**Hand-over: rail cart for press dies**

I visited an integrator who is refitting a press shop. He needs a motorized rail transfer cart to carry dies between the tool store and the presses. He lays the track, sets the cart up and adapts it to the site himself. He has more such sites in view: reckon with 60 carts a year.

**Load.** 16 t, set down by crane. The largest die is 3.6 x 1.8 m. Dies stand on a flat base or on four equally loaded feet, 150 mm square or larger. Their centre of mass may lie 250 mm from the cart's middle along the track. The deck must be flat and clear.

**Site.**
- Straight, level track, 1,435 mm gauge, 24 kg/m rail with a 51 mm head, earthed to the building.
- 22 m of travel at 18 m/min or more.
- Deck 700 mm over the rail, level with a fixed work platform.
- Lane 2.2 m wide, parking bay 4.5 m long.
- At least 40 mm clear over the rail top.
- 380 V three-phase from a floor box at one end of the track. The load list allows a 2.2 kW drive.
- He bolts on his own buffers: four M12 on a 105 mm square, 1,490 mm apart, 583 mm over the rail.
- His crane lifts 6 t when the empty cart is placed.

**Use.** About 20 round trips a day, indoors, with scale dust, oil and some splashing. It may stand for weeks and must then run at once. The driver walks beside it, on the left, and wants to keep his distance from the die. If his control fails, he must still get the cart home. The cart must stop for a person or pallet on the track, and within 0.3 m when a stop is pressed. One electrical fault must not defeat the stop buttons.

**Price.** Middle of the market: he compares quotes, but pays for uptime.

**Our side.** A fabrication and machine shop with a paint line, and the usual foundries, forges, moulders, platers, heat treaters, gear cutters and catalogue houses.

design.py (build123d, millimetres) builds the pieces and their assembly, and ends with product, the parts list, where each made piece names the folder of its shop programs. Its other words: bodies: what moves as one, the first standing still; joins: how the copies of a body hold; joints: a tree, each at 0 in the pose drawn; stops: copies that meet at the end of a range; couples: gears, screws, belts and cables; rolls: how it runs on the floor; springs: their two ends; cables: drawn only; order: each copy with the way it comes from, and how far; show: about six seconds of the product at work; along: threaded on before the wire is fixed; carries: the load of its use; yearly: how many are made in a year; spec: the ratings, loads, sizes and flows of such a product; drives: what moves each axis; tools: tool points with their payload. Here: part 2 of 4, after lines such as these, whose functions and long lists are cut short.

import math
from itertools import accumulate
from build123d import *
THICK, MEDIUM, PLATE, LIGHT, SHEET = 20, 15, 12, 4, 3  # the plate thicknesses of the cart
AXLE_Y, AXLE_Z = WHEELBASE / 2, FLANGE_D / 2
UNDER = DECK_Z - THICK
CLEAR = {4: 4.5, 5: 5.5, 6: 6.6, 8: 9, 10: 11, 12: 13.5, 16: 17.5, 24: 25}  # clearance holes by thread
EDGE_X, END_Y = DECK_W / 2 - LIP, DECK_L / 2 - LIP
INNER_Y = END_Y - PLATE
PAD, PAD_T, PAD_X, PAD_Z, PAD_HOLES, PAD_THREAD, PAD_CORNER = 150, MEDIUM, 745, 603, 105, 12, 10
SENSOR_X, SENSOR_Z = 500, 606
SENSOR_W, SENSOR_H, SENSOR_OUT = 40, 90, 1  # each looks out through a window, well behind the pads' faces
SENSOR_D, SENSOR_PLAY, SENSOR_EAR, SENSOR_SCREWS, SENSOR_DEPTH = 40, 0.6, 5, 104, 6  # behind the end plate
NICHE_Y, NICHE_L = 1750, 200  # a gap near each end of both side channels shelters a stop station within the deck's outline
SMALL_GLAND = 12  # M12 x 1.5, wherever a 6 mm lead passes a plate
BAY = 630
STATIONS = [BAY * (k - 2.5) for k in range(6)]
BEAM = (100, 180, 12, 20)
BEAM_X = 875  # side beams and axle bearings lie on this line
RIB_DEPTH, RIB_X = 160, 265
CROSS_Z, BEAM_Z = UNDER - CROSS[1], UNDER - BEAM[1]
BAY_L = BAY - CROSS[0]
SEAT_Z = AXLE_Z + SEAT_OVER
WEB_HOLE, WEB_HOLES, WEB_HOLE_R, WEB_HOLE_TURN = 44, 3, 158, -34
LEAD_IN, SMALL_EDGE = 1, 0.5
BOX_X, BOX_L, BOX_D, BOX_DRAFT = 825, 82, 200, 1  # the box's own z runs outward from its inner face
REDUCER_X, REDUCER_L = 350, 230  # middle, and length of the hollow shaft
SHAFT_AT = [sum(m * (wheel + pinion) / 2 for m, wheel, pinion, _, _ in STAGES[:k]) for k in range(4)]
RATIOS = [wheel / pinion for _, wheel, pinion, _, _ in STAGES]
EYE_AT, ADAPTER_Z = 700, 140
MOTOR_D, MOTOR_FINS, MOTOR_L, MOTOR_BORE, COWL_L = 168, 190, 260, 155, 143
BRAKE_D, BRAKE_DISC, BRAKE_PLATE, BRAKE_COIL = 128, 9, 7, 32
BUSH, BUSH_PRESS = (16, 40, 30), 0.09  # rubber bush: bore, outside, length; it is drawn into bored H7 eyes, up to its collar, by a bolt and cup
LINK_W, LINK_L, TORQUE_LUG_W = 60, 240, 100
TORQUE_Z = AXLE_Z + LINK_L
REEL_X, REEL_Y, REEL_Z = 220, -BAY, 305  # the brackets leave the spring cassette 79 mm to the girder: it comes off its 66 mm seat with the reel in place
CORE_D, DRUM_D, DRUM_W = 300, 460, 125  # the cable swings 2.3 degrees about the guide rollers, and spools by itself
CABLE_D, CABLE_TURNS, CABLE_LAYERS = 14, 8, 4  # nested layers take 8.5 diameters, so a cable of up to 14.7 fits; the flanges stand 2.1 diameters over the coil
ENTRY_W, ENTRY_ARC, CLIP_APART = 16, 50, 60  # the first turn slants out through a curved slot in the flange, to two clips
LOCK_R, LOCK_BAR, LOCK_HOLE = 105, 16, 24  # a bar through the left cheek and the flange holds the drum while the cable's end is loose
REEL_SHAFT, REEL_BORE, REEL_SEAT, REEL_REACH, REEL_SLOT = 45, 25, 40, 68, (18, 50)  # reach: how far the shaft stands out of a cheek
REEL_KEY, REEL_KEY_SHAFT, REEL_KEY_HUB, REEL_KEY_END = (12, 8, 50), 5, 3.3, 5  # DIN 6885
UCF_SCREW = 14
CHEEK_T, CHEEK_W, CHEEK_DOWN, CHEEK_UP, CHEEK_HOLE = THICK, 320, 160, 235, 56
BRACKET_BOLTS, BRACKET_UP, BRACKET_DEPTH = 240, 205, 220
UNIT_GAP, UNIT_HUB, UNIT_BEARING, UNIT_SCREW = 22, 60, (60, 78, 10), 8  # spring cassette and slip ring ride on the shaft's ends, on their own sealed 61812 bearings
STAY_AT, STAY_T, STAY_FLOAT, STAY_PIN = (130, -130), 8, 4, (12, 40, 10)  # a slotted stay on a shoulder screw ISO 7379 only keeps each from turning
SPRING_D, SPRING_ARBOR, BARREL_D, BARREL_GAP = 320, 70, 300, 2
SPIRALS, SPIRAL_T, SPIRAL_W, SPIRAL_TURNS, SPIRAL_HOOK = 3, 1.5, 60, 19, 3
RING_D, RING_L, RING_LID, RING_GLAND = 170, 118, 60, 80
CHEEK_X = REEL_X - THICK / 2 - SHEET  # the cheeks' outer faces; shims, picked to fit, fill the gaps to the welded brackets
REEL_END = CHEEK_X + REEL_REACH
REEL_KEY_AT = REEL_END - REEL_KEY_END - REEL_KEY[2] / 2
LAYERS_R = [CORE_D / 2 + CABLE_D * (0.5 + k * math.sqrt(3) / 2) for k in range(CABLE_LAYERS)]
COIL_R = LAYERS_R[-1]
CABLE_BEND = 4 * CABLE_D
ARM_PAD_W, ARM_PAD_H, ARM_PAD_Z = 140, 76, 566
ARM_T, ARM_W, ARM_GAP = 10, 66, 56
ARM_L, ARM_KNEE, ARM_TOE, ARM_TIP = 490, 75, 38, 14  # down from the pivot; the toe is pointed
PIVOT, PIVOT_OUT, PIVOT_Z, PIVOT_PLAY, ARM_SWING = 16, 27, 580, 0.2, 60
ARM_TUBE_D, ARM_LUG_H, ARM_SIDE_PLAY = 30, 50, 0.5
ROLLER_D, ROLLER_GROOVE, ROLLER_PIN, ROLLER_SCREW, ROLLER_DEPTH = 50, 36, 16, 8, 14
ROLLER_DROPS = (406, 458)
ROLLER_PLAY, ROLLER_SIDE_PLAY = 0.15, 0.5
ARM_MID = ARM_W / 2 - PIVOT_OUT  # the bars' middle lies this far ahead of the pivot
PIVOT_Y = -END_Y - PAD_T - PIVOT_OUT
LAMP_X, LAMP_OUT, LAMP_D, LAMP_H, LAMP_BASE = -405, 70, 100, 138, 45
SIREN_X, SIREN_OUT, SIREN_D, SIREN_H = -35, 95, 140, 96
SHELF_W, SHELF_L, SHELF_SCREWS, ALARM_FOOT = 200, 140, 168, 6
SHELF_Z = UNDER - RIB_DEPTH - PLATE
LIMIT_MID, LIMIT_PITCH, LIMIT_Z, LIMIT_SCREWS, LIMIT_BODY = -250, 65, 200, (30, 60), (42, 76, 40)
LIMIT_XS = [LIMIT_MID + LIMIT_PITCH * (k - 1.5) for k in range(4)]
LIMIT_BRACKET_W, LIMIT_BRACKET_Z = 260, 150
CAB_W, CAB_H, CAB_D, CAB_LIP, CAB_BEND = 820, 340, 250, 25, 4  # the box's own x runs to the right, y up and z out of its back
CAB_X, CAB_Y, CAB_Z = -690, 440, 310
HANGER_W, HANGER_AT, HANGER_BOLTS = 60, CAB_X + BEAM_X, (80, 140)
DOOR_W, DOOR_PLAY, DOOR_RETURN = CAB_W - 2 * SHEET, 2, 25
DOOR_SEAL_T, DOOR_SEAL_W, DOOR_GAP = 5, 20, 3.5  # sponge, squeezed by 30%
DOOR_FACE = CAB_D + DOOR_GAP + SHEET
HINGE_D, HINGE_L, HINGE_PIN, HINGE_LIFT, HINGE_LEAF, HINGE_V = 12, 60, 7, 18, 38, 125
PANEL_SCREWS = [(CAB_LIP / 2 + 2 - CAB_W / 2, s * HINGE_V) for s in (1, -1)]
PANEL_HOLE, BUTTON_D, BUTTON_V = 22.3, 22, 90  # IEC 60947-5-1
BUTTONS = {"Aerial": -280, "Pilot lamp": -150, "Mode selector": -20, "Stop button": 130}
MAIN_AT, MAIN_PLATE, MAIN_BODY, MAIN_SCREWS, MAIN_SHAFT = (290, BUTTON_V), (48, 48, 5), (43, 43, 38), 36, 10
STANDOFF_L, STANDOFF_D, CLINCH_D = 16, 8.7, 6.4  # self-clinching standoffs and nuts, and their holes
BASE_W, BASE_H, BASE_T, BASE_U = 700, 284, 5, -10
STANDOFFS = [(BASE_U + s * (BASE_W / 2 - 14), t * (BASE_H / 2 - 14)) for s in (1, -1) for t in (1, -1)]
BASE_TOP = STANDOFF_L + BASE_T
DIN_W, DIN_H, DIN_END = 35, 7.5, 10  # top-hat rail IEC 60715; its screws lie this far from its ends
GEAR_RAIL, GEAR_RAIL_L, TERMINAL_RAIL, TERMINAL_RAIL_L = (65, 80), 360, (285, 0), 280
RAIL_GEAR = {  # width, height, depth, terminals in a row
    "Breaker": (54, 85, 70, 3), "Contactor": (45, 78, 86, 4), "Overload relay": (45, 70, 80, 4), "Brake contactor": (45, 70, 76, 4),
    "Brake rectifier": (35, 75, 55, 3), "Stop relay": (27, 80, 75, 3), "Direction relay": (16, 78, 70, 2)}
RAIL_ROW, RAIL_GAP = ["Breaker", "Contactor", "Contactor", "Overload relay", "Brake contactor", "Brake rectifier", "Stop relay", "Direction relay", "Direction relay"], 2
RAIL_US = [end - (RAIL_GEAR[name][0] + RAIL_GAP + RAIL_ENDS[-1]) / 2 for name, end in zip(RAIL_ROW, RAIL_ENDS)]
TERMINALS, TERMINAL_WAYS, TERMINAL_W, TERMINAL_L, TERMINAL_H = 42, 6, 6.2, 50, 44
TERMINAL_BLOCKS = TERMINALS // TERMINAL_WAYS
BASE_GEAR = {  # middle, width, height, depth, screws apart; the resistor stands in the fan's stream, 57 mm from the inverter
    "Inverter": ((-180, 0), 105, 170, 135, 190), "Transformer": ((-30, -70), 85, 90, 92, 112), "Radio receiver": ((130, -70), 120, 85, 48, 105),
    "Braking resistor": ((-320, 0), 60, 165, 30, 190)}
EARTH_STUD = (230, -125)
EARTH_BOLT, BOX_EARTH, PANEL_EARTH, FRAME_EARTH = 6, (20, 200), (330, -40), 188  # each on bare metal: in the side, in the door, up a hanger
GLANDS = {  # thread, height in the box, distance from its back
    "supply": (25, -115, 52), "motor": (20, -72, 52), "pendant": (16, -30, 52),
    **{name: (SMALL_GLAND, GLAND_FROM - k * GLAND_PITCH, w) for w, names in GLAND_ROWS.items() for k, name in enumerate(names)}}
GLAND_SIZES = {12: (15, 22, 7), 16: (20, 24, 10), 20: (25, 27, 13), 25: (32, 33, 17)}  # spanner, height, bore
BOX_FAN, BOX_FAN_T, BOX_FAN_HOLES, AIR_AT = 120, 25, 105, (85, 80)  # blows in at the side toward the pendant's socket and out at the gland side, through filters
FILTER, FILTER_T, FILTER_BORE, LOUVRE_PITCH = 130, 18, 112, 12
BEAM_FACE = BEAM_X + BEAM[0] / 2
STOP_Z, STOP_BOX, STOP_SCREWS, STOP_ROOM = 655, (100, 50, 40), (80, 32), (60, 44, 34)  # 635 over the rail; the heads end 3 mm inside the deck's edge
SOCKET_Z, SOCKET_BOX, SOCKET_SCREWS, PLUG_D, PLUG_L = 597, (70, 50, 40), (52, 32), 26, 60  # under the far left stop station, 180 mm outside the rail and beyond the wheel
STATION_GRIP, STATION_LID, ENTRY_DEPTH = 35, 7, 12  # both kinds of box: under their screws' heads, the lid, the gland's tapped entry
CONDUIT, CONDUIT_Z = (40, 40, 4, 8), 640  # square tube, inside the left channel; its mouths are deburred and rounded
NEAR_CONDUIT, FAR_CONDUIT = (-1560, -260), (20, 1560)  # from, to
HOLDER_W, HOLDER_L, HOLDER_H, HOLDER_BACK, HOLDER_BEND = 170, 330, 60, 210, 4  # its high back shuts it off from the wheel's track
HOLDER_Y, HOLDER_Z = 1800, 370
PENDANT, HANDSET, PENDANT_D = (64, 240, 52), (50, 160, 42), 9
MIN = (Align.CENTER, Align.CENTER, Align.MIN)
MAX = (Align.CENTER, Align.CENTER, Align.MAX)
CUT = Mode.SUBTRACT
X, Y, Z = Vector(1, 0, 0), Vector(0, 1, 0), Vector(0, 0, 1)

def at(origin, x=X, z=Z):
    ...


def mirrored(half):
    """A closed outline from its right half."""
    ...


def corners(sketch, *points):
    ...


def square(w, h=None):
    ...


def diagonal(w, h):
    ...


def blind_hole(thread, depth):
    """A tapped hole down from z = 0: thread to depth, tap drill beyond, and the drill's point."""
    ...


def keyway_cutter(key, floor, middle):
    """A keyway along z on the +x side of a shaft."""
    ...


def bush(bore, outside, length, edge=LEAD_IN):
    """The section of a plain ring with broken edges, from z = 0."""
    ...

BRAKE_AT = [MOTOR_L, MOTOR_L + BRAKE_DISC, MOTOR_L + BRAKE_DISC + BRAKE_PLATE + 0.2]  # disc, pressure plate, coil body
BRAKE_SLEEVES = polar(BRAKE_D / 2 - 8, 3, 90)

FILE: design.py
def make_brake_coil():
    with BuildPart() as body:
        Cylinder(BRAKE_D / 2, BRAKE_COIL, align=MIN)
        Cylinder(20, BRAKE_COIL, align=MIN, mode=CUT)
        with BuildSketch():
            Circle(48)
            Circle(34, mode=CUT)
        extrude(amount=2, mode=CUT)  # the coil is potted in this groove
        with Locations(*BRAKE_SLEEVES):
            Cylinder(5, BRAKE_AT[2] - MOTOR_L, align=MAX)  # sleeves on the fixing screws
            Cylinder(5, BRAKE_COIL + 6, align=MIN)
        with PolarLocations(27, 6):
            Cylinder(2.5, 0.2, align=MAX)  # the springs stand out across the air gap
    return body.part


def make_motor_fan():
    with BuildPart() as fan:
        Cylinder(78, 3, align=MIN)
        Cylinder(18, 32, align=MIN)
        with PolarLocations(46, 9):
            Box(62, 3, 32, align=MIN)
        Cylinder(10, 32, align=MIN, mode=CUT)
    return fan.part


def make_motor_cowl():
    with BuildPart() as cowl:
        with BuildSketch(Plane.XZ) as section:
            Rectangle(MOTOR_FINS / 2 + 1.5, COWL_L, align=Align.MIN)
            chamfer(corners(section, (MOTOR_FINS / 2 + 1.5, COWL_L)), 11)
            Polygon((0, 0), (MOTOR_FINS / 2 + 0.05, 0), (MOTOR_FINS / 2 + 0.05, COWL_L - 12), (MOTOR_FINS / 2 - 10, COWL_L - 1.5), (0, COWL_L - 1.5), align=None, mode=CUT)
        revolve(axis=Axis.Z)
        with BuildSketch(Plane.XY.offset(COWL_L)):
            for r in (70, 58, 46, 34, 22):
                Circle(r + 3.5)
                Circle(r - 3.5, mode=CUT)
            with PolarLocations(0, 3):
                Rectangle(MOTOR_FINS, 8, mode=CUT)
        extrude(amount=-2, mode=CUT)  # air grille
    return cowl.part


# ================================================================ torque arm
def make_torque_link():
    with BuildPart() as link:
        with BuildSketch():
            SlotCenterToCenter(LINK_L, LINK_W)
            with GridLocations(LINK_L, 0, 2, 1):
                Circle(CLEAR[BUSH[0]] / 2, mode=CUT)
        extrude(amount=PLATE)
    return link.part


def make_torque_lug():
    with BuildPart() as lug:
        with BuildSketch():
            Circle(TORQUE_LUG_W / 2)
            Rectangle(TORQUE_LUG_W, UNDER - TORQUE_Z, align=(Align.CENTER, Align.MIN))
            Circle(BUSH[1] / 2, mode=CUT)
        extrude(amount=THICK)
        with Locations((0, 0, THICK)):
            Cone(BUSH[1] / 2, BUSH[1] / 2 + LEAD_IN, LEAD_IN, align=MAX, mode=CUT)
    return lug.part


def make_rubber_bush():
    with BuildPart() as sleeve:
        Cylinder((BUSH[1] + BUSH_PRESS) / 2, THICK + 2)
        chamfer(sleeve.edges().filter_by(GeomType.CIRCLE).sort_by(Axis.Z)[0], LEAD_IN)
        with Locations((0, 0, THICK / 2)):
            Cylinder(BUSH[1] / 2 + 4, 2, align=MIN)  # collar
        Cylinder(BUSH[0] / 2 + 5, BUSH[2])
        Cylinder(BUSH[0] / 2 + 0.1, BUSH[2], mode=CUT)
    return sleeve.part


# ================================================================ flanged bearing unit UCF208
UCF_A = 130  # side of the flange
UCF_W = 100  # hub diameter at the flange
UCF_E = 102  # bolt spacing
UCF_HOLE = 16  # bolt hole
UCF_G = 16  # flange thickness
UCF_HUB = 36  # height of the housing
UCF_I = 21  # height of the bearing's middle
UCF_BORE = 40  # shaft diameter
UCF_SEAT = 80  # ball seat of the insert
UCF_B = 49.2  # inner ring's length
UCF_SHORT = 19  # inner ring from the middle to its short end
UCF_BO = 21  # insert's outer ring width
UCF_RIM = 51.8  # inner ring's outside
UCF_GRUB = 8  # two grub screws, 120 degrees apart
UCF_KEY = 4  # hexagon key for them
UCF_END = 8  # grub screws from the long end


def make_ucf_housing():
    with BuildPart() as housing:
        with BuildSketch():
            RectangleRounded(UCF_A, UCF_A, (UCF_A - UCF_E) / 2)
        extrude(amount=UCF_G)
        fillet(housing.edges().group_by(Axis.Z)[-1], 1.5)
        with Locations((0, 0, UCF_G)):
            Cone(UCF_W / 2 - 0.5, 0.46 * UCF_W, UCF_HUB - UCF_G, align=(Align.CENTER, Align.CENTER, Align.MIN))
        with Locations(Pos(0, 0, (UCF_G + UCF_HUB) / 2 + 1) * Rot(0, 0, -90) * Rot(0, 90, 0)):  # the grease nipple
            Cylinder(3.5, UCF_W / 2 + 4, align=(Align.CENTER, Align.CENTER, Align.MIN))
            Cylinder(2.2, UCF_W / 2 + 8, align=(Align.CENTER, Align.CENTER, Align.MIN))
        with Locations((0, 0, UCF_I)):
            Sphere(UCF_SEAT / 2 + 0.05, mode=Mode.SUBTRACT)  # the insert swivels in this seat
        with Locations((0, 0, UCF_I / 2)):
            Box(UCF_SEAT + 0.1, UCF_BO + 0.6, UCF_I, mode=Mode.SUBTRACT)  # the insert goes in here, turned on edge
        Cylinder(0.42 * UCF_A, 0.7 * UCF_G, mode=Mode.SUBTRACT)  # the back is hollow
        with GridLocations(UCF_E, UCF_E, 2, 2):
            Cylinder(UCF_HOLE / 2, 3 * UCF_G, mode=Mode.SUBTRACT)
    return housing.part


def make_ucf_outer_ring():
    with BuildPart() as ring:
        Sphere(UCF_SEAT / 2)
        Cylinder(UCF_SEAT, UCF_BO, mode=Mode.INTERSECT)
        Cylinder(UCF_RIM / 2 + 0.05, UCF_BO, mode=Mode.SUBTRACT)
        with Locations((0, 0, -UCF_BO / 2), (0, 0, UCF_BO / 2)):
            Cylinder(0.2 * UCF_RIM + 0.3 * UCF_SEAT, 2.4, mode=Mode.SUBTRACT)  # the seals lie a little deep
    return Pos(0, 0, UCF_I) * ring.part


def make_ucf_inner_ring():
    with BuildPart() as ring:
        Cylinder(UCF_RIM / 2, UCF_B, align=(Align.CENTER, Align.CENTER, Align.MIN))
        chamfer(ring.edges().filter_by(GeomType.CIRCLE), 0.6)
        Cylinder(UCF_BORE / 2, 3 * UCF_B, mode=Mode.SUBTRACT)
        for turn in (-100, 20):
            side = Pos(0, 0, UCF_B - UCF_END) * Rot(0, 0, turn) * Pos(UCF_RIM / 2, 0, 0) * Rot(0, 90, 0)
            with Locations(side):
                Cylinder(UCF_GRUB / 2, 1.6, mode=Mode.SUBTRACT)  # a grub screw, just under the surface
            with BuildSketch(Plane(side)):
                RegularPolygon(UCF_KEY / math.sqrt(3), 6)
            extrude(amount=-3, mode=Mode.SUBTRACT)
    return Pos(0, 0, UCF_I - UCF_SHORT) * ring.part


# ================================================================ cable reel
BRACKET_HOLES = [(BRACKET_BOLTS / 2, BRACKET_UP), (-BRACKET_BOLTS / 2, BRACKET_UP)]
CHEEK_TAPS = {UCF_SCREW: square(UCF_E), STAY_PIN[2]: [STAY_AT], 16: BRACKET_HOLES}


def make_reel_bracket():
    with BuildPart() as plate:
        with BuildSketch():
            with Locations((0, UNDER - REEL_Z)):
                Rectangle(BAY_L, BRACKET_DEPTH, align=(Align.CENTER, Align.MAX))
            with Locations(*BRACKET_HOLES):
                Circle(CLEAR[16] / 2, mode=CUT)
        extrude(amount=THICK)
    return plate.part


def make_reel_shim():
    with BuildPart() as shim:
        with BuildSketch():
            with Locations((0, BRACKET_UP)):
                RectangleRounded(CHEEK_W - 30, 2 * (CHEEK_UP - BRACKET_UP), 10)
            with Locations(*BRACKET_HOLES):
                Circle(CLEAR[16] / 2, mode=CUT)
        extrude(amount=SHEET)
    return shim.part


def make_reel_cheek():
    with BuildPart() as cheek:
        with BuildSketch():
            with Locations((0, (CHEEK_UP - CHEEK_DOWN) / 2)):
                RectangleRounded(CHEEK_W, CHEEK_UP + CHEEK_DOWN, 20)
            Circle(CHEEK_HOLE / 2, mode=CUT)
            with Locations((LOCK_R, 0)):
                Circle(CLEAR[LOCK_BAR] / 2, mode=CUT)
            for thread, holes in CHEEK_TAPS.items():
                with Locations(*holes):
                    Circle(thread / 2, mode=CUT)
        extrude(amount=CHEEK_T)
    return cheek.part


def make_drum_core():
    """Rolled about y, with its seam underneath."""
    with BuildPart() as core:
        with BuildSketch(Plane.XZ):
            Circle(CORE_D / 2)
            Circle(CORE_D / 2 - SHEET, mode=CUT)
        extrude(amount=DRUM_W / 2, both=True)
    return core.part


P_CLIP_W, P_CLIP_T, P_CLIP_LINER, P_CLIP_SCREW, P_CLIP_END = 12, 0.8, 1.5, 14, 20  # band, rubber, and from the cable's axis to the screw and the legs' end
P_CLIP_Z = CABLE_D / 2 + P_CLIP_LINER + P_CLIP_T
ENTRY_R = CORE_D / 2 + ENTRY_W / 2 + 1
CLIPS = [(s * CLIP_APART / 2, 2 * CABLE_BEND) for s in (1, -1)]
CLIP_HOLES = [(x, y - P_CLIP_SCREW) for x, y in CLIPS]


def make_drum_flange():
    with BuildPart() as flange:
        with BuildSketch():
            Circle(DRUM_D / 2)
            Circle(REEL_SHAFT / 2 + 0.15, mode=CUT)
            SlotArc(Edge.make_circle(ENTRY_R, start_angle=180, end_angle=180 + ENTRY_ARC), ENTRY_W, mode=CUT)
            with Locations((0, -LOCK_R)):
                Circle(LOCK_HOLE / 2, mode=CUT)
            with Locations(*CLIP_HOLES):
                Circle(2.5, mode=CUT)
        extrude(amount=LIGHT)
    return flange.part


def make_cable_clip():
    """Band and rubber lining as one"""
    with BuildPart() as clip:
        with BuildSketch(Plane.XZ):
            Rectangle(P_CLIP_END, 2 * P_CLIP_T, align=Align.MIN)
            with Locations((0, P_CLIP_Z)):
                Circle(P_CLIP_Z - 0.1)
                Circle(CABLE_D / 2, mode=CUT)
        extrude(amount=P_CLIP_W / 2, both=True)
        with Locations((P_CLIP_SCREW, 0)):
            Cylinder(CLEAR[5] / 2, 4 * P_CLIP_T, mode=CUT)
    return clip.part


REEL_SHOULDER = CHEEK_X - CHEEK_T - (UCF_I - UCF_SHORT + UCF_B)
REEL_FIT = 0.02
REEL_SLOT_AT = -DRUM_W / 2 - LIGHT - 6 - REEL_SLOT[1] / 2


def make_reel_shaft():
    body, seat, bore = REEL_SHAFT / 2, (REEL_SEAT - REEL_FIT) / 2, REEL_BORE / 2
    keyways = [keyway_cutter(REEL_KEY, REEL_SEAT / 2 - REEL_KEY_SHAFT, s * REEL_KEY_AT) for s in (1, -1)]
    slot = keyway_cutter((REEL_SLOT[0], REEL_SHAFT, REEL_SLOT[1]), 0, REEL_SLOT_AT)
    with BuildPart() as shaft:
        with BuildSketch(Plane.XZ) as section:
            half = [(body, REEL_SHOULDER), (seat, REEL_SHOULDER), (seat, REEL_END), (bore, REEL_END)]
            Polygon(*half, *[(r, -z) for r, z in reversed(half)], align=None)
            chamfer(corners(section, (seat, REEL_END), (seat, -REEL_END)), LEAD_IN)
        revolve(axis=Axis.Z)
        add([*keyways, slot], mode=CUT)
    return shaft.part


def make_wound_cable():
    width, first = DRUM_W - 0.2, CORE_D / 2
    step = width / (CABLE_TURNS + 0.5)
    rises = [k * step - width / 2 for k in range(CABLE_TURNS + 1)]
    with BuildPart() as coil:
        with BuildSketch(Plane.XZ):
            crests = [(COIL_R + r, z + dz) for z in rises[:-1] for r, dz in ((1, 0), (CABLE_D / 2, 0.3 * step), (CABLE_D / 2, 0.7 * step))]
            Polygon((first, width / 2), (first, rises[0]), *crests, (COIL_R + 1, rises[-1]), (LAYERS_R[-2] + CABLE_D / 2, width / 2), align=None)
        revolve(axis=Axis.Z)
    return coil.part


# Spring cassette and slip ring are bought units; their own z runs outward from the cheek's outer face.
UNIT_WALL = UNIT_BEARING[2] + 2  # the end walls, at the bearings
UNIT_INSIDE = UNIT_GAP + UNIT_WALL
UNIT_SCREW_Z = UNIT_GAP / 2 + 1


def stay(r):
    """The arm from a housing of radius r to the shoulder screw; its slot lets the housing follow the shaft."""
    reach, turn = math.hypot(*STAY_AT), math.degrees(math.atan2(STAY_AT[1], STAY_AT[0]))
    with BuildSketch(mode=Mode.PRIVATE) as arm:
        SlotCenterPoint((reach / 2 + STAY_FLOAT / 2, 0), (reach + STAY_FLOAT, 0), 3 * STAY_PIN[0])
        Circle(r - 1, mode=CUT)
        with Locations((reach, 0)):
            SlotCenterToCenter(2 * STAY_FLOAT, STAY_PIN[0] + 0.2, mode=CUT)
    return Pos(Z=UNIT_GAP) * Rot(0, 0, turn) * arm.sketch


def make_stay_pin():
    d, length, thread = STAY_PIN
    with BuildPart() as pin:
        Cylinder(thread / 2, 16, align=MAX)
        Cylinder(d / 2, length, align=MIN)
        with Locations((0, 0, length)):
            Cylinder(0.75 * d, 9, align=MIN)
        with BuildSketch(Plane.XY.offset(length + 9)):
            RegularPolygon(3, 6, major_radius=False)
        extrude(amount=-5, mode=CUT)
    return pin.part


def shaft_socket():
    """Bore, keyway and the set screw's hole in a unit's hub."""
    with BuildPart(mode=Mode.PRIVATE) as socket:
        Cylinder(REEL_SEAT / 2, REEL_REACH, align=MIN)
        Box(REEL_SEAT / 2 + REEL_KEY_HUB, REEL_KEY[0], REEL_REACH, align=(Align.MIN, Align.CENTER, Align.MIN))
        with Locations(at((0, 0, UNIT_SCREW_Z), Y, -X)):
            Cylinder(UNIT_SCREW / 2, UNIT_HUB, align=MIN)
    return socket.part


# Three springs work in series: the arbor winds the first, whose barrel's hub winds the second, whose barrel's hub winds the third, which is hooked in the case.
# Each is 11.2 m long and takes a third of the drum's 22 turns: from 19 coils at home to 26.3, of the 30.7 at which it is solid.
# That is 15 to 29 N m at the drum and 1300 MPa in the strip. The 19 turns of preload are wound on, and let off for a change, by turning the drum with the cable tied to it.
STAGE = SPIRAL_W + 2 * BARREL_GAP + SHEET
SPIRALS_Z = [UNIT_INSIDE + BARREL_GAP + k * STAGE for k in range(SPIRALS)]
SPRING_END = SPIRALS_Z[-1] + SPIRAL_W + BARREL_GAP
SPRING_BEARINGS_Z = (UNIT_GAP, SPRING_END)


def hook_slot(r, z):
    """Takes a spring's hook, from r outward."""
    with BuildPart(mode=Mode.PRIVATE) as slot:
        with Locations((-r, 0, z)):
            Box(SPIRAL_HOOK + 0.5, SPIRAL_T, SPIRAL_W, align=(Align.MAX, Align.CENTER, Align.MIN))
    return slot.part


def make_spring_case():
    outer, inner, boss, top = SPRING_D / 2, SPRING_D / 2 - LIGHT, UNIT_BEARING[1] / 2 + 8, SPRING_END + UNIT_WALL
    arm, slot, step = stay(outer), Rot(0, 0, 90) * hook_slot(BARREL_D / 2, SPIRALS_Z[-1]), SPIRALS_Z[-1]
    with BuildPart() as case:
        with BuildSketch(Plane.XZ):
            Polygon((0, UNIT_GAP), (outer, UNIT_GAP), (outer, step + LIGHT), (BARREL_D / 2 + LIGHT, step + 2 * LIGHT), (BARREL_D / 2 + LIGHT, SPRING_END + LIGHT),
                    (boss, SPRING_END + LIGHT), (boss, top), (0, top), align=None)
            Polygon((0, SPRING_END), (0, UNIT_INSIDE), (boss, UNIT_INSIDE), (boss, UNIT_GAP + LIGHT), (inner, UNIT_GAP + LIGHT), (inner, step), (BARREL_D / 2, step), (BARREL_D / 2, SPRING_END), align=None, mode=CUT)
        revolve(axis=Axis.Z)
        extrude(arm, amount=STAY_T)
        with Locations(*[(0, 0, z) for z in SPRING_BEARINGS_Z]):
            Cylinder(UNIT_BEARING[1] / 2, UNIT_BEARING[2], align=MIN, mode=CUT)
        Cylinder(UNIT_HUB / 2 + 1, SPRING_END, align=MIN, mode=CUT)
        add(slot, mode=CUT)
    return case.part


def make_spring_arbor():
    socket, slot = shaft_socket(), hook_slot(SPRING_ARBOR / 2 - SPIRAL_HOOK, SPIRALS_Z[0])
    with BuildPart() as arbor:
        with Locations((0, 0, 2)):
            Cylinder(UNIT_HUB / 2, SPRING_END + UNIT_BEARING[2] - 3, align=MIN)
        with Locations((0, 0, UNIT_INSIDE + 0.1)):
            Cylinder(SPRING_ARBOR / 2, SPIRAL_W + 2 * BARREL_GAP - 0.2, align=MIN)
        add([socket, slot], mode=CUT)
    return arbor.part


def make_spring_barrel():
    """Its rim lies round one spring, which stands on z = 0, and its hub inside the next."""
    bore, rim, disc = UNIT_HUB / 2 + 0.05, BARREL_D / 2, SPIRAL_W + BARREL_GAP
    slots = [hook_slot(rim, 0), hook_slot(SPRING_ARBOR / 2 - SPIRAL_HOOK, STAGE)]
    with BuildPart() as barrel:
        with BuildSketch(Plane.XZ):
            Polygon((bore, disc), (rim, disc), (rim, 0), (rim + LIGHT, 0), (rim + LIGHT, disc + SHEET), (SPRING_ARBOR / 2, disc + SHEET),
                    (SPRING_ARBOR / 2, disc + STAGE - 0.5), (bore, disc + STAGE - 0.5), align=None)
        revolve(axis=Axis.Z)
        add(slots, mode=CUT)
    return barrel.part


def make_spiral_spring():
    """As it lies at home. It runs outward anticlockwise about z, so paying out, which turns its inner hook clockwise, winds it tighter."""
    first, last = SPRING_ARBOR / 2 + 3, BARREL_D / 2 - SPIRAL_T - 0.5
    step = (last - first) / (2 * SPIRAL_TURNS)
    with BuildPart() as spring:
        with BuildSketch():
            with BuildLine():
                for grow in (0, SPIRAL_T):
                    ends = [(-1) ** (k + 1) * (first + grow + k * step) for k in range(2 * SPIRAL_TURNS + 1)]
                    for a, b in zip(ends, ends[1:]):
                        ThreePointArc((a, 0), ((a + b) / 2, (a - b) / 2), (b, 0))
                for r in (first, last):
                    Line((-r, 0), (-r - SPIRAL_T, 0))
            make_face()
            for inner, outer in ((SPRING_ARBOR / 2 - SPIRAL_HOOK, first + SPIRAL_T), (last, BARREL_D / 2 + SPIRAL_HOOK)):
                with Locations((-outer, 0)):
                    Rectangle(outer - inner, SPIRAL_T, align=(Align.MIN, Align.CENTER))  # hook
        extrude(amount=SPIRAL_W, dir=Z)
    return spring.part


RING_END = UNIT_GAP + RING_L
RING_BEARINGS_Z = (UNIT_GAP, RING_END - UNIT_BEARING[2])
SLIP_RINGS, SLIP_RING_D = [UNIT_INSIDE + 14 + 22 * k for k in range(4)], 80
STUD_R, STUD_TOP, ROTOR_END = 33, RING_END + 18, RING_END + 8


def make_slip_ring_housing():
    arm = stay(RING_D / 2)
    with BuildPart() as housing:
        with Locations((0, 0, UNIT_GAP)):
            Cylinder(RING_D / 2, RING_L, align=MIN)
        extrude(arm, amount=STAY_T)
        with Locations((0, 0, UNIT_INSIDE)):
            Cylinder(RING_D / 2 - SHEET, RING_L - 2 * UNIT_WALL, align=MIN, mode=CUT)
        with Locations(*[(0, 0, z) for z in RING_BEARINGS_Z]):
            Cylinder(UNIT_BEARING[1] / 2, UNIT_BEARING[2], align=MIN, mode=CUT)
        Cylinder(UNIT_HUB / 2 + 1, RING_END, align=MIN, mode=CUT)
        with Locations(at((0, RING_D / 2 + 4, RING_GLAND), X, Y)):
            Cylinder(21, 12, align=MAX)
            Cylinder(12.5, 20, align=MAX, mode=CUT)
    return housing.part


def make_slip_ring_lid():
    """It closes the room of the trailing cable's terminals; its gasket and four captive screws are drawn as one with it"""
    with BuildPart() as lid:
        Cylinder(RING_D / 2 - 15, RING_LID, align=MIN)
        chamfer(lid.edges().group_by(Axis.Z)[-1], SHEET)
        Cylinder(RING_D / 2, 6, align=MIN)
        with PolarLocations(RING_D / 2 - 7, 4, 45):
            Cylinder(4.5, 11, align=MIN)
        Cylinder(RING_D / 2 - 15 - SHEET, RING_LID - SHEET, align=MIN, mode=CUT)
    return lid.part


def make_slip_ring_rotor():
    """The trailing cable comes through the shaft and is sealed by the gland on the rotor's end; its cores go to the four studs there."""
    socket, nose = shaft_socket(), gland(25)
    with BuildPart() as rotor:
        with Locations((0, 0, 2)):
            Cylinder(UNIT_HUB / 2, RING_END, align=MIN)
        with Locations(*[(0, 0, z) for z in SLIP_RINGS]):
            Cylinder(SLIP_RING_D / 2, 14)
        with Locations((0, 0, ROTOR_END)):
            Cylinder(SLIP_RING_D / 2, ROTOR_END - RING_END - 1, align=MAX)
            add(nose)
            with PolarLocations(STUD_R, 4):
                Cylinder(4, STUD_TOP - ROTOR_END, align=MIN)
        add(socket, mode=CUT)
        Cylinder(GLAND_SIZES[25][2] / 2, ROTOR_END, align=MIN, mode=CUT)
    return rotor.part


def make_slip_ring_brushes():
    with BuildPart() as gear:
        with Locations((0, 64, UNIT_INSIDE)):
            Box(30, 12, RING_L - 2 * UNIT_WALL, align=MIN)  # post with the terminals
        with Locations(*[(0, 0, z) for z in SLIP_RINGS]):
            Box(16, 60, 10, align=(Align.CENTER, Align.MIN, Align.CENTER))  # sprung carbon brushes
        Cylinder(SLIP_RING_D / 2 + 0.02, RING_END, align=MIN, mode=CUT)
    return gear.part


# ================================================================ guide arm
def make_arm_pad():
    with BuildPart() as pad:
        with BuildSketch():
            RectangleRounded(ARM_PAD_W, ARM_PAD_H, 3)
        extrude(amount=PAD_T)
    return pad.part


def make_arm_lug():
    with BuildPart() as lug:
        with BuildSketch() as outline:
            with Locations((-PIVOT_OUT, -4)):
                Rectangle(PIVOT_OUT + 22, ARM_LUG_H, align=(Align.MIN, Align.CENTER))
            fillet(outline.vertices().group_by(Axis.X)[-1], 12)
            Circle(PIVOT / 2 + 0.25, mode=CUT)
        extrude(amount=PLATE)
    return lug.part


def make_arm_bar():
    """The pivot is its origin; x points away from the cart. Its back rests on the pad, and its heel meets the pad when it is lifted."""
    back, front, heel = -PIVOT_OUT, ARM_W - PIVOT_OUT, PIVOT_OUT / math.sin(math.radians(ARM_SWING))
    toe = (ARM_MID, -ARM_L - 4)
    with BuildPart() as bar:
        with BuildSketch() as outline:
            Polygon(toe, (front, ARM_TOE - ARM_L), (front, -ARM_KNEE), (24, 22), (0, heel), (-19, 19), (back, 0), (back, ARM_TOE - ARM_L), align=None)
            fillet(corners(outline, toe, (24, 22), (front, ARM_TOE - ARM_L), (back, ARM_TOE - ARM_L)), ARM_TIP)
            Circle(PIVOT / 2 + 0.5, mode=CUT)
            with Locations(*[(ARM_MID, -drop) for drop in ROLLER_DROPS]):
                Circle(CLEAR[ROLLER_SCREW] / 2, mode=CUT)
        extrude(amount=ARM_T)
    return bar.part


def make_arm_tube():
    section = bush(PIVOT + PIVOT_PLAY, ARM_TUBE_D, ARM_GAP, SMALL_EDGE)
    with BuildPart() as tube:
        revolve(section, Axis.Z)
    return tube.part


ROLLER_L = ARM_GAP - 2 * ROLLER_SIDE_PLAY
GROOVE_R = 12


def make_guide_roller():
    section = bush(ROLLER_PIN, ROLLER_D, ROLLER_L, SMALL_EDGE)
    with BuildPart() as roller:
        revolve(section, Axis.Z)
        with Locations((0, 0, ROLLER_L / 2)):
            Torus(ROLLER_GROOVE / 2 + GROOVE_R, GROOVE_R, mode=CUT)
    return roller.part


def make_roller_pin():
    hole = blind_hole(ROLLER_SCREW, ROLLER_DEPTH)
    with BuildPart() as pin:
        Cylinder((ROLLER_PIN - ROLLER_PLAY) / 2, ARM_GAP, align=MIN)
        chamfer(pin.edges().filter_by(GeomType.CIRCLE), SMALL_EDGE)
        with Locations(at((0, 0, ARM_GAP)), at((0, 0, 0), X, -Z)):
            add(hole, mode=CUT)
    return pin.part


# ================================================================ sensors, lamp and siren
SENSOR_FACE, SENSOR_FACE_UP, SENSOR_RECESS = (24, 60, 3), 8, 6


def make_sensor_housing():
    with BuildPart() as housing:
        with BuildSketch(Plane.XY.offset(SENSOR_OUT)):
            RectangleRounded(SENSOR_W, SENSOR_H, 2)
        extrude(amount=-SENSOR_D)
        with BuildSketch(Plane.XY.offset(-PLATE)):
            SlotCenterToCenter(SENSOR_SCREWS, 16, rotation=90)
            with GridLocations(0, SENSOR_SCREWS, 1, 2):
                Circle(CLEAR[5] / 2, mode=CUT)
        extrude(amount=-SENSOR_EAR)
        with Locations((0, SENSOR_FACE_UP, SENSOR_OUT)):
            Box(*SENSOR_FACE[:2], SENSOR_RECESS, align=MAX, mode=CUT)
    return housing.part


def make_sensor_optics():
    with BuildPart() as optics:
        Box(*SENSOR_FACE, align=MIN)
        with Locations((0, 0, SENSOR_FACE[2])):
            with GridLocations(0, 18, 1, 3):
                Cone(7.5, 4, 2, align=MIN)  # lenses
    return optics.part


def make_alarm_shelf():
    with BuildPart() as shelf:
        with BuildSketch() as outline:
            Rectangle(SHELF_W, SHELF_L, align=(Align.CENTER, Align.MIN))
            fillet(outline.vertices().group_by(Axis.Y)[-1], 15)
            for out in (LAMP_OUT, SIREN_OUT):
                with Locations((0, out)):
                    Circle(SMALL_GLAND / 2, mode=CUT)
                    with GridLocations(SHELF_SCREWS, 0, 2, 1):
                        Circle(3, mode=CUT)
        extrude(amount=PLATE)
    return shelf.part


def alarm_foot():
    with BuildSketch(mode=Mode.PRIVATE) as foot:
        SlotCenterToCenter(SHELF_SCREWS, 24)
        with GridLocations(SHELF_SCREWS, 0, 2, 1):
            Circle(CLEAR[6] / 2, mode=CUT)
    return foot.sketch


def make_lamp_base():
    foot = alarm_foot()
    with BuildPart() as base:
        extrude(foot, amount=ALARM_FOOT)
        Cylinder(LAMP_D / 2 + 2, LAMP_BASE, align=MIN)
        Cylinder(16, LAMP_H - 35, align=MIN)  # the column of diodes
    return base.part


def make_lamp_lens():
    with BuildPart() as lens:
        Cone(LAMP_D / 2, LAMP_D / 2 - 3, LAMP_H - LAMP_BASE, align=MIN)
        fillet(lens.edges().group_by(Axis.Z)[-1], 5)
        Cone(LAMP_D / 2 - 3, LAMP_D / 2 - 6, LAMP_H - LAMP_BASE - 3, align=MIN, mode=CUT)
    return lens.part


def make_siren():
    foot, mouth = alarm_foot(), SIREN_D / 2
    with BuildPart() as siren:
        extrude(foot, amount=ALARM_FOOT)
        with BuildSketch(Plane.XZ):
            Polygon((0, 0), (42, 0), (42, 35), (mouth - 2, SIREN_H - 25), (mouth, SIREN_H), (mouth - 3, SIREN_H), (mouth - 5, SIREN_H - 24), (38, 38), (18, 38), (14, SIREN_H - 15), (0, SIREN_H - 10), align=None)
        revolve(axis=Axis.Z)
    return siren.part


# ================================================================ limit switches
LIMIT_HOLES = [(x - LIMIT_MID + s * LIMIT_SCREWS[0] / 2, LIMIT_Z - LIMIT_BRACKET_Z + s * LIMIT_SCREWS[1] / 2) for x in LIMIT_XS for s in (1, -1)]


def make_limit_bracket():
    with BuildPart() as bracket:
        with BuildSketch() as outline:
            Rectangle(LIMIT_BRACKET_W, CROSS_Z - LIMIT_BRACKET_Z, align=(Align.CENTER, Align.MIN))
            fillet(outline.vertices().group_by(Axis.Y)[0], 10)
            with Locations(*LIMIT_HOLES):
                Circle(2.5, mode=CUT)
        extrude(amount=PLATE)
    return bracket.part


def make_limit_switch():
    """Body, head and roller lever as one."""
    w, h, d = LIMIT_BODY
    with BuildPart() as switch:
        Box(w, h, d, align=MIN)
        with Locations((0, -h / 2, 4)):
            Box(32, 32, d - 8, align=(Align.CENTER, Align.MAX, Align.MIN))
        with Locations((18, -h / 2 - 8, d / 2)):
            Box(6, 68, 14, align=(Align.CENTER, Align.MAX, Align.CENTER))
        with Locations((24, -h / 2 - 70, d / 2)):
            Cylinder(11, 10, rotation=(0, 90, 0))
        with Locations(*[(s * LIMIT_SCREWS[0] / 2, s * LIMIT_SCREWS[1] / 2) for s in (1, -1)]):
            Cylinder(CLEAR[5] / 2, d, align=MIN, mode=CUT)
    return switch.part


# ================================================================ control box
SHELL_W, SHELL_D = CAB_W - 2 * LIGHT, CAB_D - SHEET
DOOR_H = CAB_H + 2 * (DOOR_PLAY + SHEET)
STANDOFF_THREAD = 6

BASE_TAPS = [
    *[(GEAR_RAIL[0] + s * (GEAR_RAIL_L / 2 - DIN_END), GEAR_RAIL[1]) for s in (1, -1)], *[(TERMINAL_RAIL[0], s * (TERMINAL_RAIL_L / 2 - DIN_END)) for s in (1, -1)],
    *[(u, v + s * apart / 2) for (u, v), _, _, _, apart in BASE_GEAR.values() for s in (1, -1)], EARTH_STUD]


def make_box_hanger():
    with BuildPart() as hanger:
        with BuildSketch() as outline:
            with Locations((0, HANGER_BOLTS[0] - 25)):
                Rectangle(HANGER_W, BEAM_Z - CAB_Z - HANGER_BOLTS[0] + 25, align=(Align.CENTER, Align.MIN))
            fillet(outline.vertices().group_by(Axis.Y)[0], 10)
            with Locations(*[(0, v) for v in HANGER_BOLTS]):
                Circle(CLEAR[10] / 2, mode=CUT)
            with Locations((0, FRAME_EARTH)):
                Circle(EARTH_BOLT / 2, mode=CUT)
        extrude(amount=PLATE)
    return hanger.part


def folded_u(width, height, depth):
    """A sheet on z = 0 whose upper and lower edges are folded up to depth."""
    with BuildPart(mode=Mode.PRIVATE) as sheet:
        with BuildSketch(Plane.YZ):
            with Locations((0, depth)):
                RectangleRounded(height, 2 * depth, CAB_BEND + SHEET)
                RectangleRounded(height - 2 * SHEET, 2 * (depth - SHEET), CAB_BEND, mode=CUT)
        extrude(amount=width / 2, both=True)
        split(bisect_by=Plane.XY.offset(depth), keep=Keep.BOTTOM)
    return sheet.part


def make_box_shell():
    """Back, top and bottom, folded from one sheet."""
    sheet = folded_u(SHELL_W, CAB_H, SHELL_D)
    with BuildPart() as shell:
        add(sheet)
        with Locations(*STANDOFFS):
            Cylinder(STANDOFF_D / 2, SHEET, align=MIN, mode=CUT)
    return shell.part


def box_side(holes):
    """Its x runs from the box's back to its front."""
    air = [(FILTER_BORE, *AIR_AT), *[(CLEAR[4], AIR_AT[0] + v, AIR_AT[1] + w) for v, w in square(BOX_FAN_HOLES)]]
    with BuildPart() as side:
        with BuildSketch() as outline:
            Rectangle(SHELL_D, CAB_H, align=(Align.MIN, Align.CENTER))
            fillet(outline.vertices().group_by(Axis.X)[0], CAB_BEND + SHEET)
            for d, v, w in [*holes, *air, *[(CLEAR[10], v, HANGER_AT) for v in HANGER_BOLTS]]:
                with Locations((w, v)):
                    Circle(d / 2, mode=CUT)
        extrude(amount=LIGHT)
    return side.part


def make_gland_side():
    return box_side([*GLANDS.values(), (CLEAR[EARTH_BOLT], *BOX_EARTH)])


def make_socket_side():
    return box_side([])


def make_box_front():
    """The flat rim on which the door's gasket seals."""
    with BuildPart() as rim:
        with BuildSketch():
            Rectangle(CAB_W, CAB_H)
            RectangleRounded(CAB_W - 2 * CAB_LIP, CAB_H - 2 * CAB_LIP, 4, mode=CUT)
            with Locations(*PANEL_SCREWS):
                Circle(CLINCH_D / 2, mode=CUT)
        extrude(amount=SHEET)
    return rim.part


DOOR_HOLES = [  # diameter, and place as seen from outside
    *[(CLEAR[5], p) for p in PANEL_SCREWS], *[(PANEL_HOLE, (u, BUTTON_V)) for u in BUTTONS.values()], (CLEAR[EARTH_BOLT], PANEL_EARTH),
    (MAIN_SHAFT, MAIN_AT), *[(CLEAR[4], (MAIN_AT[0] + u, MAIN_AT[1] + v)) for u, v in square(MAIN_SCREWS)]]


def make_box_panel():
    """The door, with its outside on z = 0. Its two returns stiffen it and reach over the box's top and bottom."""
    sheet = folded_u(DOOR_W, DOOR_H, DOOR_RETURN)
    with BuildPart() as panel:
        add(sheet)
        for d, (u, v) in DOOR_HOLES:
            with Locations((u, -v)):
                Cylinder(d / 2, SHEET, align=MIN, mode=CUT)
    return panel.part


def make_door_gasket():
    w, h = CAB_W - 2 * CAB_LIP, CAB_H - 2 * CAB_LIP
    with BuildPart() as gasket:
        with BuildSketch():
            RectangleRounded(w + 2 * DOOR_SEAL_W, h + 2 * DOOR_SEAL_W, 8)
            RectangleRounded(w, h, 4, mode=CUT)
            with Locations(*PANEL_SCREWS):
                Circle(CLEAR[5] / 2, mode=CUT)
        extrude(amount=DOOR_SEAL_T)
    return gasket.part


def hinge_half(upper):
    """Stands along z, with its joint at z = 0. The lower half has the pin and lies on the box's side, the upper one on the door's face."""
    r, align = HINGE_D / 2, Align.MIN if upper else Align.MAX
    with BuildPart() as half:
        Cylinder(r, HINGE_L / 2, align=(Align.CENTER, Align.CENTER, align))
        if upper:
            with Locations((0, r)):
                Box(HINGE_LEAF, SHEET, HINGE_L / 2, align=(Align.MAX, Align.MAX, align))
            Cylinder(HINGE_PIN / 2 + 0.1, HINGE_LIFT + 1, align=MIN, mode=CUT)
        else:
            with Locations((-r, 0)):
                Box(SHEET, HINGE_LEAF, HINGE_L / 2, align=(Align.MIN, Align.MIN, align))
            Cylinder(HINGE_PIN / 2, HINGE_LIFT, align=MIN)
            chamfer(half.edges().group_by(Axis.Z)[-1], LEAD_IN)
    return half.part


def make_air_filter():
    """Louvres that shed water, before a mat; the mat and the gasket under the rim are inside it and left undrawn"""
    with BuildPart() as grille:
        with BuildSketch():
            RectangleRounded(FILTER, FILTER, 6)
            Circle(FILTER_BORE / 2, mode=CUT)
        extrude(amount=FILTER_T)
        with Locations((0, 0, FILTER_T - 6.5)):
            with GridLocations(0, LOUVRE_PITCH, 1, 9):
                Box(FILTER_BORE + 4, 17, 1.5, rotation=(-40, 0, 0))
        with Locations(*[(*p, LIGHT) for p in square(BOX_FAN_HOLES)]):
            Cylinder(5, FILTER_T, align=MIN, mode=CUT)
            Cylinder(CLEAR[4] / 2, LIGHT, align=MAX, mode=CUT)
    return grille.part


def make_main_switch():
    """The contacts, behind the door."""
    with BuildPart() as switch:
        Box(*MAIN_BODY, align=MAX)
        with Locations(*square(MAIN_SCREWS)):
            Cylinder(2, 12, align=MAX, mode=CUT)
    return switch.part


def make_main_switch_knob():
    """Front plate, knob and spindle as one"""
    with BuildPart() as knob:
        Box(*MAIN_PLATE, align=MIN)
        Cylinder(3, SHEET, align=MAX)
        with Locations((0, 0, MAIN_PLATE[2])):
            Cylinder(14.5, 6, align=MIN)
            Box(9, 34, 20, align=MIN)
        with Locations(*square(MAIN_SCREWS)):
            Cylinder(CLEAR[4] / 2, MAIN_PLATE[2], align=MIN, mode=CUT)
    return knob.part


def make_mounting_plate():
    with BuildPart() as plate:
        with BuildSketch():
            with Locations((BASE_U, 0)):
                RectangleRounded(BASE_W, BASE_H, 5)
            with Locations(*STANDOFFS):
                Circle(CLEAR[STANDOFF_THREAD] / 2, mode=CUT)
            with Locations(*BASE_TAPS):
                Circle(2.5, mode=CUT)
        extrude(amount=BASE_T)
    return plate.part


def make_clinch_nut():
    with BuildPart() as nut:
        Cylinder(4.35, 2, align=MIN)
        Cylinder(CLINCH_D / 2, 0.9, align=MAX)
        Cylinder(2.5, 10, mode=CUT)
    return nut.part


def make_box_fan():
    """Frame and impeller as one"""
    with BuildPart() as fan:
        with BuildSketch():
            RectangleRounded(BOX_FAN, BOX_FAN, 4)
            Circle(BOX_FAN / 2 - 2, mode=CUT)
            with Locations(*square(BOX_FAN_HOLES)):
                Circle(CLEAR[4] / 2, mode=CUT)
        extrude(amount=BOX_FAN_T)
        with Locations((0, 0, BOX_FAN_T)):
            Cylinder(22, BOX_FAN_T - 3, align=MAX)
            with PolarLocations(0, 2, 0, 180):
                Box(BOX_FAN - 2, 3, 2, align=MAX)  # struts
        with Locations((0, 0, BOX_FAN_T / 2)):
            with PolarLocations(37, 7):
                Box(36, 20, 1.2, rotation=(50, 0, 0))  # blades
    return fan.part


def din_rail(length):
    with BuildPart() as rail:
        with BuildSketch(Plane.YZ):
            Polygon(*mirrored([(13.5, 0), (13.5, DIN_H - 1), (DIN_W / 2, DIN_H - 1), (DIN_W / 2, DIN_H), (12.5, DIN_H), (12.5, 1)]), align=None)
        extrude(amount=length / 2, both=True)
        with GridLocations(length - 2 * DIN_END, 0, 2, 1):
            Cylinder(CLEAR[5] / 2, 4, mode=CUT)
    return rail.part


SHOULDER = 0.7  # a rail device's terminals lie at this part of its depth


def rail_device(width, height, depth, ways=1):
    """Stands on the rail's top at z = 0, with hooks round both its edges."""
    with BuildPart() as device:
        with BuildSketch(Plane.YZ):
            hook = [(DIN_W / 2, 0), (DIN_W / 2, -1), (DIN_W / 2 - 0.7, -1), (DIN_W / 2, -4), (height / 2, -4)]
            Polygon(*mirrored([*hook, (height / 2, SHOULDER * depth), (height / 4, SHOULDER * depth), (height / 4, depth)]), align=None)
        extrude(amount=width / 2, both=True)
        with Locations((0, 0, SHOULDER * depth)):
            with GridLocations(width / ways, 0.75 * height, ways, 2):
                Cylinder(2.2, 2, align=MAX, mode=CUT)  # terminal screws
    return device.part


def footed_device(width, height, depth, apart):
    """Stands on the mounting plate, with a lug above and below."""
    with BuildPart() as device:
        Box(width, height, depth, align=MIN)
        chamfer(device.edges().group_by(Axis.Z)[-1], 3)
        with Locations((0, 0, depth)):
            Box(width * 0.6, height * 0.35, 4, align=MIN)  # keypad, winding or name plate
        Box(width * 0.7, apart + 14, SHEET, align=MIN)
        with GridLocations(0, apart, 1, 2):
            Cylinder(CLEAR[5] / 2, SHEET, align=MIN, mode=CUT)
    return device.part


BARREL_L, BODY_L = 16, 44


def panel_head(profile, length=BODY_L):
    """A 22 mm panel device: its threaded barrel and its terminals below z = 0, and its head by radii and heights."""
    with BuildPart() as head:
        with BuildSketch(Plane.XZ):
            Polygon((0, -BARREL_L), (BUTTON_D / 2, -BARREL_L), (BUTTON_D / 2, 0), *profile, (0, profile[-1][1]), align=None)
        revolve(axis=Axis.Z)
        Cylinder(BUTTON_D / 2 - 1.5, length, align=MAX)
    return head.part


HEADS = {
    "Pilot lamp": [(14.5, 0), (14.5, 6), (12, 6), (11, 13), (6, 16)],
    "Mode selector": [(14.5, 0), (14.5, 11), (8, 11), (6, 28)],
    "Stop button": [(14.5, 0), (14.5, 11), (10, 11), (10, 20), (20, 20), (20, 31), (14, 39)],
    "Stop head": [(14.5, 0), (14.5, 6), (10, 6), (10, 14), (20, 14), (20, 25), (14, 32)],
    "Aerial": [(23, 0), (23, 12), (18, 20)]}


def make_ring_nut():
    with BuildPart() as ring:
        with BuildSketch():
            RegularPolygon(13.5, 6, major_radius=False)
            Circle(BUTTON_D / 2, mode=CUT)
        extrude(amount=6)
    return ring.part


def gland(thread):
    spanner, height, bore = GLAND_SIZES[thread]
    with BuildPart() as body:
        with BuildSketch():
            RegularPolygon(spanner / 2, 6, major_radius=False)
        extrude(amount=5)
        Cylinder(thread / 2, 8, align=MAX)
        Cylinder(spanner / 2 - 0.2, height, align=MIN)
        chamfer(body.edges().group_by(Axis.Z)[-1], (spanner - bore) / 2 - 1)
        Cylinder(bore / 2, 3 * height, mode=CUT)
    return body.part


# ================================================================ stop stations and pendant
STOP_CONTACTS = 28  # how far a stop head's contact block reaches into its box


def station_box(size, screws, entry):
    """Stands on the side beam, with the tapped entry for its gland at +x. Base, gasket and lid are drawn as one"""
    length, width, height = size
    with BuildPart() as box:
        with BuildSketch():
            RectangleRounded(length, width, 4)
        extrude(amount=height)
        with BuildSketch(Plane.XY.offset(height - STATION_LID)):
            Rectangle(2 * length, 2 * width)
            RectangleRounded(length - 1, width - 1, 3.5, mode=CUT)
        extrude(amount=0.5, mode=CUT)  # the lid's seam
        with Locations(*[(*p, STATION_GRIP) for p in diagonal(*screws)]):
            Cylinder(CLEAR[5] / 2, height, align=MAX, mode=CUT)
            Cylinder(5, height, align=MIN, mode=CUT)
        with Locations(at((length / 2, 0, height / 2), Y, X)):
            Cylinder(entry / 2, ENTRY_DEPTH, align=MAX, mode=CUT)
    return box.part


def make_stop_box():
    shell = station_box(STOP_BOX, STOP_SCREWS, SMALL_GLAND)
    with BuildPart() as box:
        add(shell)
        with Locations((0, 0, STOP_BOX[2] / 2)):
            Box(*STOP_ROOM, mode=CUT)
            Cylinder(BUTTON_D / 2, STOP_BOX[2], align=MIN, mode=CUT)
            Cylinder(SMALL_GLAND / 2, STOP_BOX[0], rotation=(0, 90, 0), align=MIN, mode=CUT)
    return box.part


def make_pendant_socket():
    """With the plug screwed on underneath, which clamps the pendant's lead; both as one"""
    shell, r = station_box(SOCKET_BOX, SOCKET_SCREWS, GLANDS["pendant"][0]), PLUG_D / 2
    with BuildPart() as socket:
        add(shell)
        with BuildSketch(Plane(origin=(0, -SOCKET_BOX[1] / 2, SOCKET_BOX[2] / 2))):
            Polygon((0, 0), (r - 2, 0), (r - 2, -6), (r, -6), (r, -22), (r - 1.5, -22), (r - 1.5, 16 - PLUG_L), (PENDANT_D / 2 + 2, -PLUG_L), (0, -PLUG_L), align=None)
        revolve(axis=Axis((0, 0, SOCKET_BOX[2] / 2), Y))
    return socket.part


def make_pendant_holder():
    """A tray with open corners, which drain it. Its back, at x = 0, laps on the side beam's inner face."""
    outer = HOLDER_BEND + LIGHT
    with BuildPart() as holder:
        with BuildSketch(Plane.YZ.offset(HOLDER_W / 2)):  # both ends
            RectangleRounded(HOLDER_L, 2 * HOLDER_H, outer, align=(Align.CENTER, Align.MIN))
            with Locations((0, LIGHT)):
                RectangleRounded(HOLDER_L - 2 * LIGHT, 2 * HOLDER_H, HOLDER_BEND, align=(Align.CENTER, Align.MIN), mode=CUT)
            Rectangle(HOLDER_L, 2 * HOLDER_H, mode=Mode.INTERSECT)
        extrude(amount=HOLDER_W / 2 - outer - LIGHT, both=True)
        with BuildSketch(Plane.XZ):  # back and front
            RectangleRounded(HOLDER_W, 2 * HOLDER_BACK, outer, align=Align.MIN)
            with Locations((LIGHT, LIGHT)):
                RectangleRounded(HOLDER_W - 2 * LIGHT, 2 * HOLDER_BACK, HOLDER_BEND, align=Align.MIN, mode=CUT)
            with Locations((0, HOLDER_BACK), (HOLDER_W / 2, HOLDER_H)):
                Rectangle(HOLDER_W, 2 * HOLDER_BACK, align=Align.MIN, mode=CUT)
        extrude(amount=HOLDER_L / 2 - outer, both=True)
    return holder.part


def hand_control(size, buttons, key=False):
    with BuildPart() as control:
        with BuildSketch():
            RectangleRounded(size[0], size[1], 10)
        extrude(amount=size[2])
        last = size[1] * (buttons - 1) / (2 * buttons + 2)
        with Locations((0, 0, size[2])):
            with GridLocations(0, size[1] / (buttons + 1), 1, buttons):
                Cylinder(11, 6, align=MIN)
            with Locations((0, last)):
                Cylinder(15, 12, align=MIN)  # the latching stop
            if key:
                with Locations((0, -last)):
                    Box(2, 16, 14, align=MIN)  # the key for backing off
    return control.part


# ================================================================ standard fasteners
# Bolts through clearance holes have lock nuts; every screw in a tapped hole is set with medium thread locker
HEXAGON = {4: (7, 2.8, 3.2), 6: (10, 4, 5.2), 10: (16, 6.4, 8.4), 12: (18, 7.5, 10.8), 14: (21, 8.8, 12.8), 16: (24, 10, 14.8), 24: (36, 15, 21.5)}  # across flats, head, nut


def hexagon_bolt(d, length):
    with BuildPart() as bolt:
        with BuildSketch():
            RegularPolygon(HEXAGON[d][0] / 2, 6, major_radius=False)
        extrude(amount=HEXAGON[d][1])
        Cylinder(d / 2, length, align=MAX)
    return bolt.part


def lock_nut(d):
    with BuildPart() as body:
        with BuildSketch():
            RegularPolygon(HEXAGON[d][0] / 2, 6, major_radius=False)
        extrude(amount=HEXAGON[d][2])
        Cylinder(0.45 * HEXAGON[d][0], HEXAGON[d][2] + 0.3 * max(d, 6), align=MIN)
        Cylinder(d / 2, 4 * d, mode=CUT)
    return body.part


def washer(bore, outside, thickness):
    with BuildPart() as ring:
        Cylinder(outside / 2, thickness, align=MIN)
        Cylinder(bore / 2, thickness, align=MIN, mode=CUT)
    return ring.part


def socket_screw(kind, d, length):
    head = {
        "cap": [(0, d), (0.8 * d + 0.2, d), (0.8 * d + 0.2, 0), (d / 2, 0)],
        "button": [(0, 0.55 * d), (0.4 * d, 0.55 * d), (0.75 * d, 0.3 * d), (0.9 * d, 0.08 * d), (0.9 * d, 0), (d / 2, 0)],
        "countersunk": [(0, 0), (1.12 * d, 0), (d / 2, -0.62 * d)],
        "set": [(0, 0), (d / 2, 0)]}[kind]
    with BuildPart() as screw:
        with BuildSketch(Plane.XZ):
            Polygon(*head, (d / 2, -length), (0, -length), align=None)
        revolve(axis=Axis.Z)
        with BuildSketch(Plane.XY.offset(head[0][1])):
            RegularPolygon(d * (0.4 if kind == "cap" else 0.28), 6, major_radius=False)
        extrude(amount=-0.4 * d, mode=CUT)
    return screw.part


# ================================================================ places
SIDES = (1, -1)  # right, left
ENDS = (-1, 1)  # near, far
CORNERS = [(s, t) for t in ENDS for s in SIDES]  # the wheels; the last two are driven
BAYS = [BAY * k for k in range(-2, 3)]
RIBS = [(x, y) for y in BAYS for x in (0, RIB_X, -RIB_X) if not (x and y == REEL_Y)]
END_RIBS = [(x, t) for t in ENDS for x in (0, RIB_X, -RIB_X)]
DEEP_STATIONS, SHALLOW_STATIONS = STATIONS[1:-1], [STATIONS[0], STATIONS[-1]]


def end_face(t, x, z, out=0):
    """On the outside of an end plate, y up."""
    return at((x, t * (END_Y + out), z), -t * X, t * Y)


def across(x, y, z, s=1):
    """z points to side s, y up."""
    return at((x, y, z), s * Y, s * X)


KEY_WAY = (-Z).rotate(Axis.X, WEB_HOLE_TURN)  # the keys and one web hole of each wheel point this way


def on_axle(s, t, x=0):
    """z runs outward along the axle, x toward its keys."""
    return at((s * x, t * AXLE_Y, AXLE_Z), KEY_WAY, s * X)


def on_box(s, t, z=0):
    return across(s * (BOX_X + z), t * AXLE_Y, AXLE_Z, s)


def on_seat(s, t, z=0):
    """x runs along the track, y outward."""
    return at((s * BEAM_X, t * AXLE_Y, SEAT_Z + z), -s * Y, Z)


def key_at(floor, middle):
    return at((floor, 0, middle), Z, X)


def on_reel(s, x=0):
    """z runs outward along the reel's shaft, x toward its keys."""
    return at((s * x, REEL_Y, REEL_Z), Z, s * X)


def on_cheek(s, z=0):
    return across(s * (CHEEK_X + z), REEL_Y, REEL_Z, s)


def on_arm(x, out=0, down=0):
    """z runs to the left, x away from the cart, y up."""
    return across(x, PIVOT_Y - out, PIVOT_Z - down, -1)


def on_side(s, v, w, out=0):
    """On the outside of the control box's gland side (1) or socket side (-1), y up."""
    return CABINET * at((s * (CAB_W / 2 + out), v, w), -s * Z, s * X)


def on_door(u, v, out=0):
    return CABINET * Pos(u, v, DOOR_FACE + out)


FLIP = Rot(180, 0, 0)
CLIPS_AT = [on_reel(-1, DRUM_W / 2 + LIGHT) * Pos(*p) * Rot(0, 0, -90) for p in CLIPS]
REEL_BEARINGS = [on_cheek(s, -CHEEK_T) * Rot(0, 180, 0) for s in SIDES]  # their grease nipples point down
REDUCER = across(REDUCER_X, AXLE_Y, AXLE_Z, -1)
MOTOR = REDUCER * Pos(SHAFT_AT[3], 0, ADAPTER_Z)
KEY_TURN = -90 - WEB_HOLE_TURN  # the reducer's hollow shaft follows the axle's key
SHAFT_TURNS = [KEY_TURN * math.prod(-r for r in RATIOS[:k]) for k in range(4)]
ROTOR = MOTOR * Rot(0, 0, SHAFT_TURNS[3])
CABINET = at((CAB_X, CAB_Y, CAB_Z), -Y, -X)
BASE = CABINET * Pos(0, 0, BASE_TOP)
GEAR_RAIL_AT, TERMINAL_RAIL_AT = BASE * Pos(*GEAR_RAIL), BASE * Pos(*TERMINAL_RAIL) * Rot(0, 0, 90)
TERMINALS_AT = [TERMINAL_RAIL_AT * Pos((k - (TERMINAL_BLOCKS - 1) / 2) * TERMINAL_WAYS * TERMINAL_W, 0, DIN_H) for k in range(TERMINAL_BLOCKS)]
RAIL_AT = {name: [GEAR_RAIL_AT * Pos(u, 0, DIN_H) for kind, u in zip(RAIL_ROW, RAIL_US) if kind == name] for name in RAIL_GEAR}
HOLDER = at((BEAM[0] - BEAM_FACE + LIGHT, HOLDER_Y, HOLDER_Z), -X, Z)
PENDANT_AT, HANDSET_AT = HOLDER * Pos(128, -32, LIGHT), HOLDER * Pos(40, -75, LIGHT)
LAMP = at((LAMP_X, LAMP_OUT - INNER_Y, SHELF_Z), X, -Z)
SIREN = at((SIREN_X, SIREN_OUT - INNER_Y, SHELF_Z), X, -Z)
LIMIT_Y = STATIONS[3]
LIMITS = [at((x, LIMIT_Y - PLATE / 2, LIMIT_Z), X, -Y) for x in LIMIT_XS]
SENSORS = [end_face(t, s * SENSOR_X, SENSOR_Z) for s, t in CORNERS]
STOPS = [(s, t) for s in (-1, 1) for t in ENDS]  # left near, left far, right near, right far
STOP_BOXES = [at((s * BEAM_FACE, t * NICHE_Y, STOP_Z), s * t * Y, s * X) for s, t in STOPS]  # the left ones' glands point to the middle of the cart, the right ones' to its ends
SOCKET = across(-BEAM_FACE, NICHE_Y, SOCKET_Z, -1)
STOP_GLANDS = [place * at((STOP_BOX[0] / 2, 0, STOP_BOX[2] / 2), Y, X) for place in STOP_BOXES]
SOCKET_GLAND = SOCKET * at((SOCKET_BOX[0] / 2, 0, SOCKET_BOX[2] / 2), Y, X)
STATION_SCREWS = [place * Pos(*p, STATION_GRIP) for place, screws in zip([*STOP_BOXES, SOCKET], [STOP_SCREWS] * len(STOPS) + [SOCKET_SCREWS]) for p in diagonal(*screws)]
CONDUITS = [at((-BEAM_FACE - CONDUIT[0] / 2, sum(ends) / 2, CONDUIT_Z), X, -Y) for ends in (NEAR_CONDUIT, FAR_CONDUIT)]
HEAD_AT = {name: on_door(u, BUTTON_V) for name, u in BUTTONS.items()}
GLAND_AT = {name: on_side(1, v, w) for name, (_, v, w) in GLANDS.items()}
